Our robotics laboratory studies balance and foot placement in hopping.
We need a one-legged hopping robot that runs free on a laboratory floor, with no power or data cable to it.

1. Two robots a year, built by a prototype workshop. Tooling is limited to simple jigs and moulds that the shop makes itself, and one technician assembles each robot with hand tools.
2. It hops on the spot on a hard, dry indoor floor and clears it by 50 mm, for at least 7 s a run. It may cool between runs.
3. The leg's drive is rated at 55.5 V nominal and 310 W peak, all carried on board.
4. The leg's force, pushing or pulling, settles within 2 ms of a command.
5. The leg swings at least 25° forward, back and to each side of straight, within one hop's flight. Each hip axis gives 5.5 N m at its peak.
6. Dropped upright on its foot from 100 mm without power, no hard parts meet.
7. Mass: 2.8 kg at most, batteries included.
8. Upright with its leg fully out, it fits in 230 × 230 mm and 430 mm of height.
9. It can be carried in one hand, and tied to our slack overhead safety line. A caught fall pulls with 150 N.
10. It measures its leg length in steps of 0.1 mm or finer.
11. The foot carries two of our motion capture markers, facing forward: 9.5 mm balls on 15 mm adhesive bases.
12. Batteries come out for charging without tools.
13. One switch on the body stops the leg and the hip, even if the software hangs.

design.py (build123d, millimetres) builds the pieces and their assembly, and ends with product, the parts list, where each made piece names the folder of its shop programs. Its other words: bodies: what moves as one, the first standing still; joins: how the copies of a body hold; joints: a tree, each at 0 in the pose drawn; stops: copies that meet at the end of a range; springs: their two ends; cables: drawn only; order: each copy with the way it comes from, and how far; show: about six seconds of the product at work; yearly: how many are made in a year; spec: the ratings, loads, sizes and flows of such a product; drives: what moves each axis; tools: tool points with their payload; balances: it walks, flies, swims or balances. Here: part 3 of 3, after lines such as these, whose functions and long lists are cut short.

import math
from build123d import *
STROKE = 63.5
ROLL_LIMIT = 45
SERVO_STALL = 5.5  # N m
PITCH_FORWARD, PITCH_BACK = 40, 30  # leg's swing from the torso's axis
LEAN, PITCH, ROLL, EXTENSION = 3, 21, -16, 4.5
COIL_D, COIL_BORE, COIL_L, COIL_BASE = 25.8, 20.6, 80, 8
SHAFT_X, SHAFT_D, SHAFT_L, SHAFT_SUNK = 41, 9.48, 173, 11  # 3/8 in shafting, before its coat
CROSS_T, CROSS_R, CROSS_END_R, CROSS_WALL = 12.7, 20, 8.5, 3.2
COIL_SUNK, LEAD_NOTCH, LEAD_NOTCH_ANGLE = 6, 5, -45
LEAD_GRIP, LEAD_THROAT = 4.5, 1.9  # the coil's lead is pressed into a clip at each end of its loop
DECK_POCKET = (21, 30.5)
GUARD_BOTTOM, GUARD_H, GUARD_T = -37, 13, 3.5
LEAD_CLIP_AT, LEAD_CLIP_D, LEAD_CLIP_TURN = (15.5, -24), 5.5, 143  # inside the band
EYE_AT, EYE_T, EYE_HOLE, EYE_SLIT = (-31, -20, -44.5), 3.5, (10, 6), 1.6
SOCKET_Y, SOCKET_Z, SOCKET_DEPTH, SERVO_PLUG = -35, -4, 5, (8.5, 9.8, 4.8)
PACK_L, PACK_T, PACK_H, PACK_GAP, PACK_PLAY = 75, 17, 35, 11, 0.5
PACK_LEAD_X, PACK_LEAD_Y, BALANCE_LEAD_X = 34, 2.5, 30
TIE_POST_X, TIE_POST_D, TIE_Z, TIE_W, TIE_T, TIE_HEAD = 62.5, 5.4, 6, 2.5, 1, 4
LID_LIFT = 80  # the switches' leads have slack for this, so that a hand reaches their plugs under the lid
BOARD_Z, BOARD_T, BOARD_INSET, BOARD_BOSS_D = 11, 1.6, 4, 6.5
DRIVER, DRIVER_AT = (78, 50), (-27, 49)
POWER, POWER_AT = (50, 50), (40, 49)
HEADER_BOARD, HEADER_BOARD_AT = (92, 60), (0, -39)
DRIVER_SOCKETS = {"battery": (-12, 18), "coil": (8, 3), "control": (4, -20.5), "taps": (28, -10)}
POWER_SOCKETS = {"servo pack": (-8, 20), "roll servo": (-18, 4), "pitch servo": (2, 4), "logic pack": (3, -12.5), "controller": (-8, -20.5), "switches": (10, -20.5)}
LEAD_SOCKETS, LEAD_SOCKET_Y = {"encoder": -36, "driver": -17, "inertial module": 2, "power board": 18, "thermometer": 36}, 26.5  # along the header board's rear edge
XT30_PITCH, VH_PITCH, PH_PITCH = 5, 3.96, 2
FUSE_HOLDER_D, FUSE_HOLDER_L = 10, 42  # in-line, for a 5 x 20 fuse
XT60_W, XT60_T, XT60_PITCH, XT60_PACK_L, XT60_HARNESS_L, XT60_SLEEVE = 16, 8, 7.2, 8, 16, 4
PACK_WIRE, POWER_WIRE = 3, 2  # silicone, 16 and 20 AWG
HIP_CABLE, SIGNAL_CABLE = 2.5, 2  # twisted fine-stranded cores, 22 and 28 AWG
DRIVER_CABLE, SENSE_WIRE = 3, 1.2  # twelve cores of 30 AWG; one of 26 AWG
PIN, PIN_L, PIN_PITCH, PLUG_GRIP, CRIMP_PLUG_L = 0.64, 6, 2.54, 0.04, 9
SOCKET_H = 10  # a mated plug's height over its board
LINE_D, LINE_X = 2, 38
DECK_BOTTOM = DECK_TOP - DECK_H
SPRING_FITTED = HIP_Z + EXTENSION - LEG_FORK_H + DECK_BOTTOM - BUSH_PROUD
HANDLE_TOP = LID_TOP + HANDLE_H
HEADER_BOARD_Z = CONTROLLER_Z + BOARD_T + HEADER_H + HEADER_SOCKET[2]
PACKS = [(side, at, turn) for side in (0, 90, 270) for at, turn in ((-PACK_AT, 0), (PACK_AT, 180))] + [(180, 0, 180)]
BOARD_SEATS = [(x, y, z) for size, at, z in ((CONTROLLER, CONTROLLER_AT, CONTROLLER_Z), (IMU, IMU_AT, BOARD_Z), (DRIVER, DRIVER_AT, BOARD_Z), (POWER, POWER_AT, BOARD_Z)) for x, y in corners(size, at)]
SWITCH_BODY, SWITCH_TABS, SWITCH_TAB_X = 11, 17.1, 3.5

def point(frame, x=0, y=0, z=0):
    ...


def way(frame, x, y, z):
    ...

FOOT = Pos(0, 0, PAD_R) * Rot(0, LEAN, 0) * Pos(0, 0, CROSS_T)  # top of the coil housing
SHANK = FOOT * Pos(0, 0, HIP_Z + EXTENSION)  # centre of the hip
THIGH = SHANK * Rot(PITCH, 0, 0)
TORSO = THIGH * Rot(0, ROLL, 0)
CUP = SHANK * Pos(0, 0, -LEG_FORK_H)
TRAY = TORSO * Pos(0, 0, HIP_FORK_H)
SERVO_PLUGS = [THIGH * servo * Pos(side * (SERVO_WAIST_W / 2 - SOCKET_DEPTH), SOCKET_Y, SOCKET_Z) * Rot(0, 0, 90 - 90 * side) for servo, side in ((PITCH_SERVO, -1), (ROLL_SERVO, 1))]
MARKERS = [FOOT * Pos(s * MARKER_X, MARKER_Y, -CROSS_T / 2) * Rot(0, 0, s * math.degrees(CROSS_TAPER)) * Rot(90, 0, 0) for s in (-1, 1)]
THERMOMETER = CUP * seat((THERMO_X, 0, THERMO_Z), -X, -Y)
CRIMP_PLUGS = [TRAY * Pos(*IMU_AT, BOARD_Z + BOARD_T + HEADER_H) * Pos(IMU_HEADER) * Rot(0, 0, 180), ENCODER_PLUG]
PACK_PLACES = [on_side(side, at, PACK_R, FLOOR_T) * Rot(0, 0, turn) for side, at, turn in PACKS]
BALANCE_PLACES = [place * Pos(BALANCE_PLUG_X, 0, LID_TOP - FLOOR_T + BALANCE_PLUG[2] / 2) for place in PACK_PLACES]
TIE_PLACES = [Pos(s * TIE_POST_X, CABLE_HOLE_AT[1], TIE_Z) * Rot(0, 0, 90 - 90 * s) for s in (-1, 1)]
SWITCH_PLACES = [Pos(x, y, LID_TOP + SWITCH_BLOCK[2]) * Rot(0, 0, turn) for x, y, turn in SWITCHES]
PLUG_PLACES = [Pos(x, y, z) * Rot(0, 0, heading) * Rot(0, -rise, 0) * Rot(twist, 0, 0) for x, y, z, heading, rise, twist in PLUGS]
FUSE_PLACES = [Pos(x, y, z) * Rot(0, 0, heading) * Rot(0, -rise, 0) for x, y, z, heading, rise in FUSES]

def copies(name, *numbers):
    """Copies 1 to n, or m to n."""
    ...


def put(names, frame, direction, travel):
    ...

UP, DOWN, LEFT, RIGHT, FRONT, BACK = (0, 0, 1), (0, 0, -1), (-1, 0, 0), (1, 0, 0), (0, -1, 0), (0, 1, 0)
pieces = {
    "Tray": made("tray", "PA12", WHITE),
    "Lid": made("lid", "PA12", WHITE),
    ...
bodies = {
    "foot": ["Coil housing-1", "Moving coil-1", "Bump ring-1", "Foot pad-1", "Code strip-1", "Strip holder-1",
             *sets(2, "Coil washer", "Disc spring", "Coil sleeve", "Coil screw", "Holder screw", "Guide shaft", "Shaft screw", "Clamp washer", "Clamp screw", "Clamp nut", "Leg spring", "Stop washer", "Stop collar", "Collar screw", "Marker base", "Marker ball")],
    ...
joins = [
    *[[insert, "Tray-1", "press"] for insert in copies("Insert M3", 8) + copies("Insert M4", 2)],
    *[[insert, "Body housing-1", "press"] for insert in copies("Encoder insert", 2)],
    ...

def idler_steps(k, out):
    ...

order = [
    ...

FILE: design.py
    put("Crimp plug-2", SHANK, LEFT, 40),
    put("Thermometer-1", SHANK, LEFT, 35),
    put(copies("Thermometer screw", 2), SHANK, LEFT, 35),
    {"group": "hip", "steps": [
        {"put": ["Servo yoke-1"]},
        put(["Servo case-2", "Servo horn-2"], THIGH, BACK, 20),
        put(copies("Lug screw", 4), THIGH, BACK, 50),
        put(["Servo case-1", "Servo horn-1"], THIGH, FRONT, 20),
        put(copies("Lug screw", 5, 6), THIGH, RIGHT, 50),
        {"group": "front frame", "steps": [{"put": ["Front frame-1"]}, put("Clinch nut-1", THIGH, BACK, 15)]},
        put("@front frame", THIGH, FRONT, 20),
        put(copies("Lug screw", 7, 8), THIGH, RIGHT, 50),
        put(copies("Lug nut", 2), THIGH, LEFT, 15),
        *idler_steps(1, LEFT),
        *idler_steps(2, FRONT),
        put("Servo plug-1", THIGH, FRONT, 20),
        put("Servo plug-2", THIGH, LEFT, 20)]},
    put("@hip", SHANK, UP, 70),
    put(copies("Horn screw", 5), SHANK, RIGHT, 30),
    put(copies("Horn screw", 6, 10), SHANK, LEFT, 30),
    {"group": "foot", "steps": [
        {"put": ["Coil housing-1"]},
        put("Moving coil-1", FOOT, UP, 15),
        *[put(copies(name, 2), FOOT, DOWN, 10) for name in ("Coil washer", "Disc spring", "Coil sleeve")],
        put(copies("Coil screw", 2), FOOT, DOWN, 20),
        put("Bump ring-1", FOOT, UP, 85),
        {"group": "strip", "steps": [{"put": ["Strip holder-1"]}, put("Code strip-1", FOOT, BACK, 10)]},
        put("@strip", FOOT, FRONT, 15),
        put(copies("Holder screw", 2), FOOT, FRONT, 15),
        put(copies("Guide shaft", 2), FOOT, UP, 20),
        put(copies("Shaft screw", 2), FOOT, DOWN, 15),
        put(copies("Clamp nut", 2), FOOT, BACK, 15),
        put(copies("Clamp washer", 2), FOOT, FRONT, 15),
        put(copies("Clamp screw", 2), FOOT, FRONT, 25),
        put(copies("Leg spring", 2), FOOT, UP, SHAFT_L),
        *[put([f"Marker base-{k}", f"Marker ball-{k}"], place, UP, 20) for k, place in enumerate(MARKERS, 1)]]},
    put("@foot", FOOT, DOWN, SHAFT_L),
    put(copies("Stop washer", 2), FOOT, UP, 40),
    put(copies("Stop collar", 2), FOOT, UP, 40),
    put("Collar screw-1", FOOT, LEFT, 20),
    put("Collar screw-2", FOOT, RIGHT, 20),
    put("Foot pad-1", FOOT, DOWN, 15),  # once the coil is seen to run free in its gap
    {"group": "torso", "steps": [
        {"put": ["Tray-1"]},
        put(copies("Insert M3", 4), TORSO, DOWN, 10),
        put(copies("Insert M3", 5, 8) + copies("Insert M4", 2), TORSO, UP, 10),
        put("Hip fork-1", TORSO, DOWN, 10),
        put(copies("Hip fork screw", 4), TORSO, DOWN, 50),
        put(["Controller-1", "Inertial module-1", "Coil driver-1"], TORSO, UP, 40),
        {"group": "power board", "steps": [{"put": ["Power board-1"]}, put("Radio receiver-1", TORSO, UP, 10)]},
        put("@power board", TORSO, UP, 40),
        put(copies("Board screw", len(BOARD_SEATS)), TORSO, UP, 40),
        {"group": "header board", "steps": [{"put": ["Header board-1"]}, put(copies("Header socket", 4), TORSO, DOWN, 10)]},
        put("@header board", TORSO, UP, 30)]},
    put("@torso", TORSO, UP, 40),
    put(copies("Horn screw", 11, 15), TORSO, BACK, 30),
    put(copies("Horn screw", 16, 20), TORSO, FRONT, 75),
    # With the tray still open, the leg's five leads come up through its floor, and the boards' leads are plugged in; only then are they tied
    put("Crimp plug-1", TORSO, UP, 30),
    {"put": copies("Cable tie", 2), "in_place": "tied"},
    {"group": "lid", "steps": [{"put": ["Lid-1"]}, put(copies("Rocker switch", 3), TORSO, UP, 25)]},
    put("@lid", TORSO, UP, LID_LIFT),  # its switches' two plugs go in while it is held up, and their loops fold into the bays beside the boards
    put(copies("Lid screw", 4), TORSO, UP, 15),
    put(copies("Fuse holder", 3), TORSO, UP, 50),  # on the harness, which is drawn up through the lid's opening
    put("Handle-1", TORSO, UP, 15),
    put(copies("Handle screw", 2), TORSO, UP, 105),
    *[put(f"Battery pack-{k}", TRAY * Rot(0, 0, side), FRONT, 25) for k, (side, _, _) in enumerate(PACKS, 1)],  # they come out the same way for charging
    {"put": copies("Pack strap", len(PACKS)), "in_place": "tied"},
    *[step for k, place in enumerate(PLUG_PLACES, 1) for step in (put(f"Harness plug-{k}", TRAY * place, RIGHT, 1), put(f"Pack plug-{k}", TRAY * place, LEFT, 9))],
    put(copies("Balance plug", len(PACKS)), TORSO, UP, 5),
]


# ================================================================ Wiring


def on(body, frame, at, run=None):
    """A station of a cable: its body, its place and, where it is guided, its direction."""
    return body, point(frame, *at), run and way(frame, *run)


def over_tray(*places):
    return [on("torso", TRAY, at) for at in places]


def cable(d, finish, start, between, end):
    """Start and end are each listed from their terminal outward."""
    stations = [*start, *between, *[(body, at, run and [-v for v in run]) for body, at, run in reversed(end)]]
    legs = [(Vector(b[1]) - Vector(a[1])).normalized() for a, b in zip(stations, stations[1:])]
    return {"d": d, "finish": finish, "through": [[body, at, run or [round(v, 6) for v in (legs[k - 1] + legs[k]).normalized()]] for k, (body, at, run) in enumerate(stations)]}


def socket(board_at, place, aside=0):
    x, y = board_at[0] + place[0] + aside, board_at[1] + place[1]
    return [on("torso", TRAY, (x, y, BOARD_Z + BOARD_T + rise), UP) for rise in (0, SOCKET_H)]


def lead_socket(name):
    x, y = HEADER_BOARD_AT[0] + LEAD_SOCKETS[name], HEADER_BOARD_AT[1] + LEAD_SOCKET_Y
    return [on("torso", TRAY, (x, y + out, HEADER_BOARD_Z + BOARD_T + 2), BACK) for out in (2.5, 6)]


def fuse(k, end):
    return [on("torso", TRAY * FUSE_PLACES[k], (end * FUSE_HOLDER_L / 2, 0, 0), (end, 0, 0))]


def crimp(k, body="torso"):
    return [on(body, CRIMP_PLUGS[k - 1], (0, 0, CRIMP_PLUG_L), UP)]


def switch_tab(k, tab, run):
    return [on("torso", TRAY * SWITCH_PLACES[k], (tab * SWITCH_TAB_X, run[1] * 2.4, 2 - SWITCH_TABS), run)]


def harness(pack, pole):
    return [on("torso", TRAY * PLUG_PLACES[pack - 1], (XT60_HARNESS_L + XT60_SLEEVE, pole * XT60_PITCH / 2, 0), RIGHT)]


def through_floor(hole, dx, dy):
    """From below the tray up through the cable tie."""
    return [on("torso", TRAY * TIE_PLACES[hole], (dx - TIE_POST_D, dy, z - TIE_Z), UP) for z in (-1, BOARD_Z)]


def pack_lead(k, pole):
    """The two leads of a pack run side by side to its plug."""
    side, arch = PACK_ARCHES[k]
    root, cup = (PACK_LEAD_X, side * pole * PACK_LEAD_Y, PACK_H), (-XT60_PACK_L - XT60_SLEEVE, pole * XT60_PITCH / 2, 0)
    first, last = Vector(way(PACK_PLACES[k], 0, side * pole, 0)), Vector(way(PLUG_PLACES[k], 0, pole, 0))
    places = [tuple(Vector(at) + (first * (len(arch) - n) + last * (n + 1)).normalized() * PACK_LEAD_Y) for n, at in enumerate(arch)]
    return cable(PACK_WIRE, INSULATION[pole], [on("torso", TRAY * PACK_PLACES[k], root, UP)], over_tray(*places), [on("torso", TRAY * PLUG_PLACES[k], cup, LEFT)])


PLUS, MINUS = 1, -1
RED, BLACK = "#b8322a rubber", "black rubber"
INSULATION = {PLUS: RED, MINUS: BLACK}
LOGIC, COIL, SERVOS = range(3)
STOP = COIL  # the middle one of SWITCHES
STRING = (4, 3, 6, 5, 1)  # the coil's packs, from minus to plus
# For each pack, the side of its positive lead and the arch of both
PACK_ARCHES = [(-1, [(-10, -83, 68), (-8, -52, 92)]), (1, [(20, -80, 60), (48, -70, 67), (66, -53, 71)]), (-1, [(93, -13, 60)]), (1, [(93, 13, 60)]),
               (-1, [(-99, 2, 61), (-90, -15, 64)]), (-1, [(-90, -21, 57)]), (1, [(36, 80, 59)])]
BATTERY_IN, SERVO_PACK_IN, LOGIC_IN = (DRIVER_AT, DRIVER_SOCKETS["battery"]), (POWER_AT, POWER_SOCKETS["servo pack"]), (POWER_AT, POWER_SOCKETS["logic pack"])
TAPS_IN, SWITCHES_IN = (DRIVER_AT, DRIVER_SOCKETS["taps"]), (POWER_AT, POWER_SOCKETS["switches"])
TAP_RUNS = [[(30, 24, 62), (10, 30, 44)], [(29, -8, 66), (22, 10, 50), (6, 27, 38)], [(-32, -56, 60), (-30, -28, 54), (-31, 6, 48), (-9, 28, 42)], [(-27, -8, 76), (-32, 14, 66), (-16, 27, 48), (-5, 33, 35)]]

# Rails
#   coil    packs 4, 3, 6, 5 and 1 in series, 55.5 V, 5.5 A (63 V, 6.3 A fully charged): 8 A in-line fuse in the link from pack 3 to pack 6; JST VH plug;
#           100 V transistor with soft start, bridge and shunt on the coil driver
#   servos  pack 7, 11.1 V, 7.4 A with both stalled: 8 A in-line fuse at the pack; XT30 plug; transistor with 9.3 V cut-off on the power board
#   logic   pack 2, 11.1 V, 0.3 A: 8 A in-line fuse at the pack for the wire; logic switch; JST XH plug; 1 A fuse, 9.3 V cut-off and 5 V 1 A converter
#           on the power board; 3.3 V regulator on the header board
#   Each pack is watched by itself; their cells are balanced on the charger
# Loads and inputs; all signals reach the controller through the header board
#   voice coil       bridge of the coil driver, two-core lead through its clips in the coil housing and the guard band, and the right floor hole
#   coil driver      twelve-pole lead: two PWM lines, the watchdog's pulse, the stop loop, the coil's current and five pack voltages
#   pack voltages    a tap from each series link, through 100 k sleeved at the link, to a JST PH plug on the coil driver; the controller stops the coil when any pack is under 9.6 V.
#                    Transistors on the driver open all five dividers whenever the stop loop is open or the logic rail is off, and each pack then gives a few microamperes at most
#   power board      seven-pole lead: 5 V, the servos' serial port and the stop loop
#   hip servos       half-duplex bus and 11.1 V from the power board, a three-core lead each through the left floor hole
#   stroke encoder   five-pole lead through the eye and the left floor hole: 5 V and quadrature input
#   thermometer      four-pole lead through the left pocket and the right floor hole: 3.3 V and I2C; the controller stops the coil above 80 C
#   inertial module  six-pole lead: 3.3 V, serial port and data-ready line
#   stop             the left switch opens a 5 V, 5 mA loop, which blocks the bridge and turns off the transistors of both drive rails; so does a broken lead or the logic switch.
#                    The right switch, further on in that loop, frees the servos alone
#   radio stop       a receiver on the power board, on its 5 V, keeps a transistor in the stop loop closed only while the hand transmitter's button is held
#   coil guard       without the controller's help, the driver blocks the bridge 20 ms after the last watchdog pulse, above 7.5 A, and after 1 kJ at once or 6 W for good, which is
#                    11 s of hopping and a coil at 60 to 75 C. The last two latch until the stop loop has been open for two seconds
cables = [
    *[pack_lead(k, pole) for k in range(len(PACKS)) for pole in (PLUS, MINUS)],
    *[cable(SIGNAL_CABLE, RED, [on("torso", TRAY * place, (BALANCE_LEAD_X, 0, PACK_H), UP)], [on("torso", TRAY * place, (19, 0, PACK_H + 13))], [on("torso", TRAY * plug, (0, 0, 0), RIGHT)])
      for place, plug in zip(PACK_PLACES, BALANCE_PLACES)],  # cell taps for the charger
    # Coil rail
    cable(POWER_WIRE, BLACK, harness(4, MINUS), over_tray((24, 22, 54), (-6, 35, 44), (-28, 48, 35), (-40, 60, 34)), socket(*BATTERY_IN, -VH_PITCH / 2)),
    cable(PACK_WIRE, BLACK, harness(4, PLUS), over_tray((24, 0, 62)), harness(3, MINUS)),
    cable(PACK_WIRE, BLACK, harness(3, PLUS), over_tray((34, -20, 60)), fuse(COIL, -1)),
    cable(PACK_WIRE, BLACK, fuse(COIL, 1), over_tray((-26, -46, 50), (-27, -64, 48)), harness(6, MINUS)),
    cable(PACK_WIRE, BLACK, harness(6, PLUS), over_tray((-26, -62, 61), (-19, -40, 66)), harness(5, MINUS)),
    cable(PACK_WIRE, RED, harness(5, PLUS), over_tray((-22, -2, 74), (-21, 27, 70), (-12, 42, 78), (-5, 26, 90.5)), harness(1, MINUS)),
    cable(POWER_WIRE, RED, harness(1, PLUS), over_tray((-22, 42, 78), (-27, 46, 46), (-34, 59, 35)), socket(*BATTERY_IN, VH_PITCH / 2)),
    *[cable(SENSE_WIRE, RED, harness(pack, PLUS), over_tray(*run), socket(*TAPS_IN, (1.5 - k) * PH_PITCH)) for k, (pack, run) in enumerate(zip(STRING, TAP_RUNS))],
    # Servo rail
    cable(POWER_WIRE, RED, harness(7, PLUS), [], fuse(SERVOS, -1)),
    cable(POWER_WIRE, RED, fuse(SERVOS, 1), over_tray((-27, 0, 43), (-14, 12, 38), (16, 34, 36), (32, 58, 34)), socket(*SERVO_PACK_IN, XT30_PITCH / 2)),
    cable(POWER_WIRE, BLACK, harness(7, MINUS), over_tray((6, 31, 52), (14, 40, 40), (25, 60, 34)), socket(*SERVO_PACK_IN, -XT30_PITCH / 2)),
    # Logic rail
    cable(POWER_WIRE, RED, harness(2, PLUS), [], fuse(LOGIC, -1)),
    cable(POWER_WIRE, RED, fuse(LOGIC, 1), over_tray((-22, 4, 51), (-14, -6, 41), (-3.5, -34, 35)), switch_tab(LOGIC, -1, BACK)),
    cable(POWER_WIRE, RED, switch_tab(LOGIC, 1, BACK), over_tray((12, -40, 33), (40, -36, 33), (64, -24, 33), (46, -8, 35), (34, 6, 35), (37, 25, 35)), socket(*LOGIC_IN, -PIN_PITCH / 2)),  # with a service loop
    cable(POWER_WIRE, BLACK, harness(2, MINUS), over_tray((14, -28, 64), (18, -10, 52), (28, 6, 40), (41, 28, 36)), socket(*LOGIC_IN, PIN_PITCH / 2)),
    # Stop loop; each switch's pair has a service loop in the bay beside its board
    *[cable(SENSE_WIRE, BLACK, switch_tab(STOP, tab, BACK), over_tray((-72 - tab, 42 + 2 * tab, 27), (-72 - tab, 31, 20), (-69 - tab, 24 - tab, 29), (-56, 30 - tab, 35), (-36, 33 - tab, 24), (1, 43 - tab, 29), (38, 20 - tab, 32 + tab)),
            socket(*SWITCHES_IN, (tab - 3) / 2 * PH_PITCH)) for tab in (-1, 1)],
    *[cable(SENSE_WIRE, BLACK, switch_tab(SERVOS, tab, FRONT), over_tray((72 - 2 * tab, 54 + 3 * tab, 32 - 2 * tab), (72 - 2 * tab, 60, 19), (72 - 2 * tab, 42, 11), (72 - 2 * tab, 17, 14), (71 - 2 * tab, 11 + 2 * tab, 28), (62, 22 + 2 * tab, 35)),
            socket(*SWITCHES_IN, (3 - tab) / 2 * PH_PITCH)) for tab in (-1, 1)],
    # Jumpers from the header board
    cable(DRIVER_CABLE, BLACK, lead_socket("driver"), over_tray((-21, 15, 32)), socket(DRIVER_AT, DRIVER_SOCKETS["control"])),
    cable(SIGNAL_CABLE, BLACK, lead_socket("power board"), over_tray((27, 18, 31)), socket(POWER_AT, POWER_SOCKETS["controller"])),
    cable(SIGNAL_CABLE, BLACK, lead_socket("inertial module"), over_tray((1, 4, 31)), crimp(1)),
    # Across the hip
    cable(HIP_CABLE, BLACK, [on("thigh", SERVO_PLUGS[0], (SERVO_PLUG[0], 0, 0), RIGHT)],
          [on("thigh", THIGH, (-14, -38, -26)), on("thigh", THIGH, (-46, -38, -8)), *over_tray((-57, -4, -24)), *through_floor(0, -0.6, 1.27), *over_tray((-43, 14, 27), (-20, 20, 28), (12, 36, 28), (33, 47, 34))],
          socket(POWER_AT, POWER_SOCKETS["pitch servo"])),
    cable(HIP_CABLE, BLACK, [on("thigh", SERVO_PLUGS[1], (SERVO_PLUG[0], 0, 0), RIGHT)],
          [on("thigh", THIGH, (-52, 58, -37)), on("thigh", THIGH, (-68, 62, -10)), *over_tray((-60, 26, -20)), *through_floor(0, -0.6, -1.27), *over_tray((-44, 19, 25), (-4, 39, 34), (15, 44, 36))],
          socket(POWER_AT, POWER_SOCKETS["roll servo"])),
    cable(SIGNAL_CABLE, "#d8d4d0 rubber", [*crimp(2, "shank"), on("shank", CUP, (EYE_AT[0] - 1.2, EYE_AT[1] - 0.8, EYE_AT[2]), UP)],
          [on("shank", CUP, (-32, -26, -20)), on("shank", CUP, (-34, -76, 20)), *over_tray((-60, -34, -32)), *through_floor(0, 1.5, 0), *over_tray((-53, 14, 25), (-41, 7, 29))], lead_socket("encoder")),
    cable(SIGNAL_CABLE, RED, [on("shank", THERMOMETER, (0, -4, 4), BACK), on("shank", CUP, (-sum(DECK_POCKET) / 2, 0, DECK_BOTTOM), UP)],
          [on("shank", CUP, (-sum(DECK_POCKET) / 2, -12, -18.5), FRONT), *[on("shank", CUP, at) for at in ((-23, -32, -19), (-5, -41, -26), (19, -41, -10), (18, -50, 36))],
           on("thigh", THIGH, (21, -46, 16)), *over_tray((50, -26, -13), (56, 2, -15)), *through_floor(1, 0, -1.3), *over_tray((52, 12, 25), (41, 6, 29))], lead_socket("thermometer")),
    cable(HIP_CABLE, BLACK, [on("foot", FOOT * Rot(0, 0, LEAD_NOTCH_ANGLE), (out, 0, -LEAD_NOTCH / 2), RIGHT) for out in (COIL_D / 2, CROSS_R + LEAD_GRIP)],
          [on("foot", FOOT, (26, -42, 0)), on("foot", FOOT, (30, -72, 16)), on("foot", FOOT, (25, -59, 37)), on("shank", CUP, (18, -33, -52)),  # a loop long enough for the whole stroke
           *[on("shank", CUP, (*LEAD_CLIP_AT, GUARD_BOTTOM + z), UP) for z in (0, GUARD_H)], on("shank", CUP, (15, -46, 26)), on("shank", CUP, (14, -88, 40)), on("thigh", THIGH, (28, -72, 22)),
           *over_tray((58, -30, -12), (60, 2, -17)), *through_floor(1, 0, 1.1), *over_tray((46, 16, 23), (18, 16, 26), (-9, 23, 32), (-14, 48, 36))],
          socket(DRIVER_AT, DRIVER_SOCKETS["coil"])),
    cable(LINE_D, "#77736f fabric", [on("torso", TRAY, (LINE_X + 3, 0, HANDLE_TOP + 5), FRONT)],
          over_tray((LINE_X + 2, -15, HANDLE_TOP - 4), (LINE_X, 0, HANDLE_TOP - 15), (LINE_X - 2, 16, HANDLE_TOP - 3), (LINE_X, 2, HANDLE_TOP + 13)), [on("torso", TRAY, (103, -20, HANDLE_TOP + 93.5), (-3, 0, -4))]),
]

HOPS = [(0, 0), (-22, 0), (24, 0), (0, 0), (0, 30), (0, -30), (-12, 12), (PITCH, ROLL)]  # the hip's pitch and roll at each landing

product = {
    "name": "One-legged hopping robot",
    "yearly": 2,  # a laboratory's own build
    "balances": True,
    "pieces": pieces,
    "bodies": bodies,
    "joins": joins,
    "joints": [
        {"name": "stroke", "type": "slide", "on": "foot", "moves": "shank", "at": point(FOOT), "axis": way(FOOT, *UP), "range": [-EXTENSION, STROKE - EXTENSION]},
        {"name": "hip pitch", "type": "hinge", "on": "shank", "moves": "thigh", "at": point(SHANK), "axis": way(SHANK, *RIGHT), "range": [-PITCH_BACK - PITCH, PITCH_FORWARD - PITCH]},
        {"name": "hip roll", "type": "hinge", "on": "thigh", "moves": "torso", "at": point(SHANK), "axis": way(THIGH, *BACK), "range": [-ROLL_LIMIT - ROLL, ROLL_LIMIT - ROLL]},
    ],
    # The hip has no stops: the controller keeps it within its ranges. Both stop washers meet their bearings, and one is listed
    "stops": [
        {"joint": "stroke", "at": -EXTENSION, "between": ["Magnet body-1", "Bump ring-1"]},
        {"joint": "stroke", "at": STROKE - EXTENSION, "between": ["Stop washer-1", "Linear bearing-1"]},
    ],
    "springs": [{"copy": f"Leg spring-{k}", "from": ["foot", point(FOOT, x, 0, 0)], "to": ["shank", point(FOOT, x, 0, SPRING_FITTED)]} for k, x in ((1, -SHAFT_X), (2, SHAFT_X))],
    "drives": [
        {"joint": "hip roll", "by": ["Servo case-2", "Servo horn-2"], "rated": 1.1, "peak": SERVO_STALL, "speed": 348},
        {"joint": "hip pitch", "by": ["Servo case-1", "Servo horn-1"], "rated": 1.1, "peak": SERVO_STALL, "speed": 348},
        {"joint": "stroke", "by": ["Magnet body-1", "Moving coil-1"], "rated": 7, "peak": 27, "speed": 1500},  # 5 N/A; 55.5 V across 10 ohm. The motor's own rating; in its nylon cup the guard allows 7 N for a minute, and 3.8 N for good
    ],
    "tools": [{"on": "Handle-1", "at": point(TRAY, 0, 0, HANDLE_TOP), "payload_kg": 0}],
    "cables": cables,
    "order": order,
    "show": [step for pitch, roll in HOPS for step in (
        {"move": {"stroke": STROKE - EXTENSION, "hip pitch": pitch / 2 - PITCH, "hip roll": roll / 2 - ROLL}, "seconds": 0.4},
        {"move": {"stroke": 0, "hip pitch": pitch - PITCH, "hip roll": roll - ROLL}, "seconds": 0.35})],
    "spec": {
        "grams": 2490,
        "volts": 55.5,
        "watts": 310,  # the coil's peak
        "loads": [
            {"on": "Tray-1", "newtons": 150, "way": way(FOOT, *DOWN), "at": point(TRAY)},  # both springs and the coil at the bottom of a hop
            {"on": "Handle-1", "newtons": 150, "way": way(TRAY, *UP), "at": point(TRAY, 0, 0, HANDLE_TOP)},  # a fall caught on the safety line
            *[{"joint": joint, "newton_metres": SERVO_STALL} for joint in ("hip roll", "hip pitch")],
        ],
    },
}
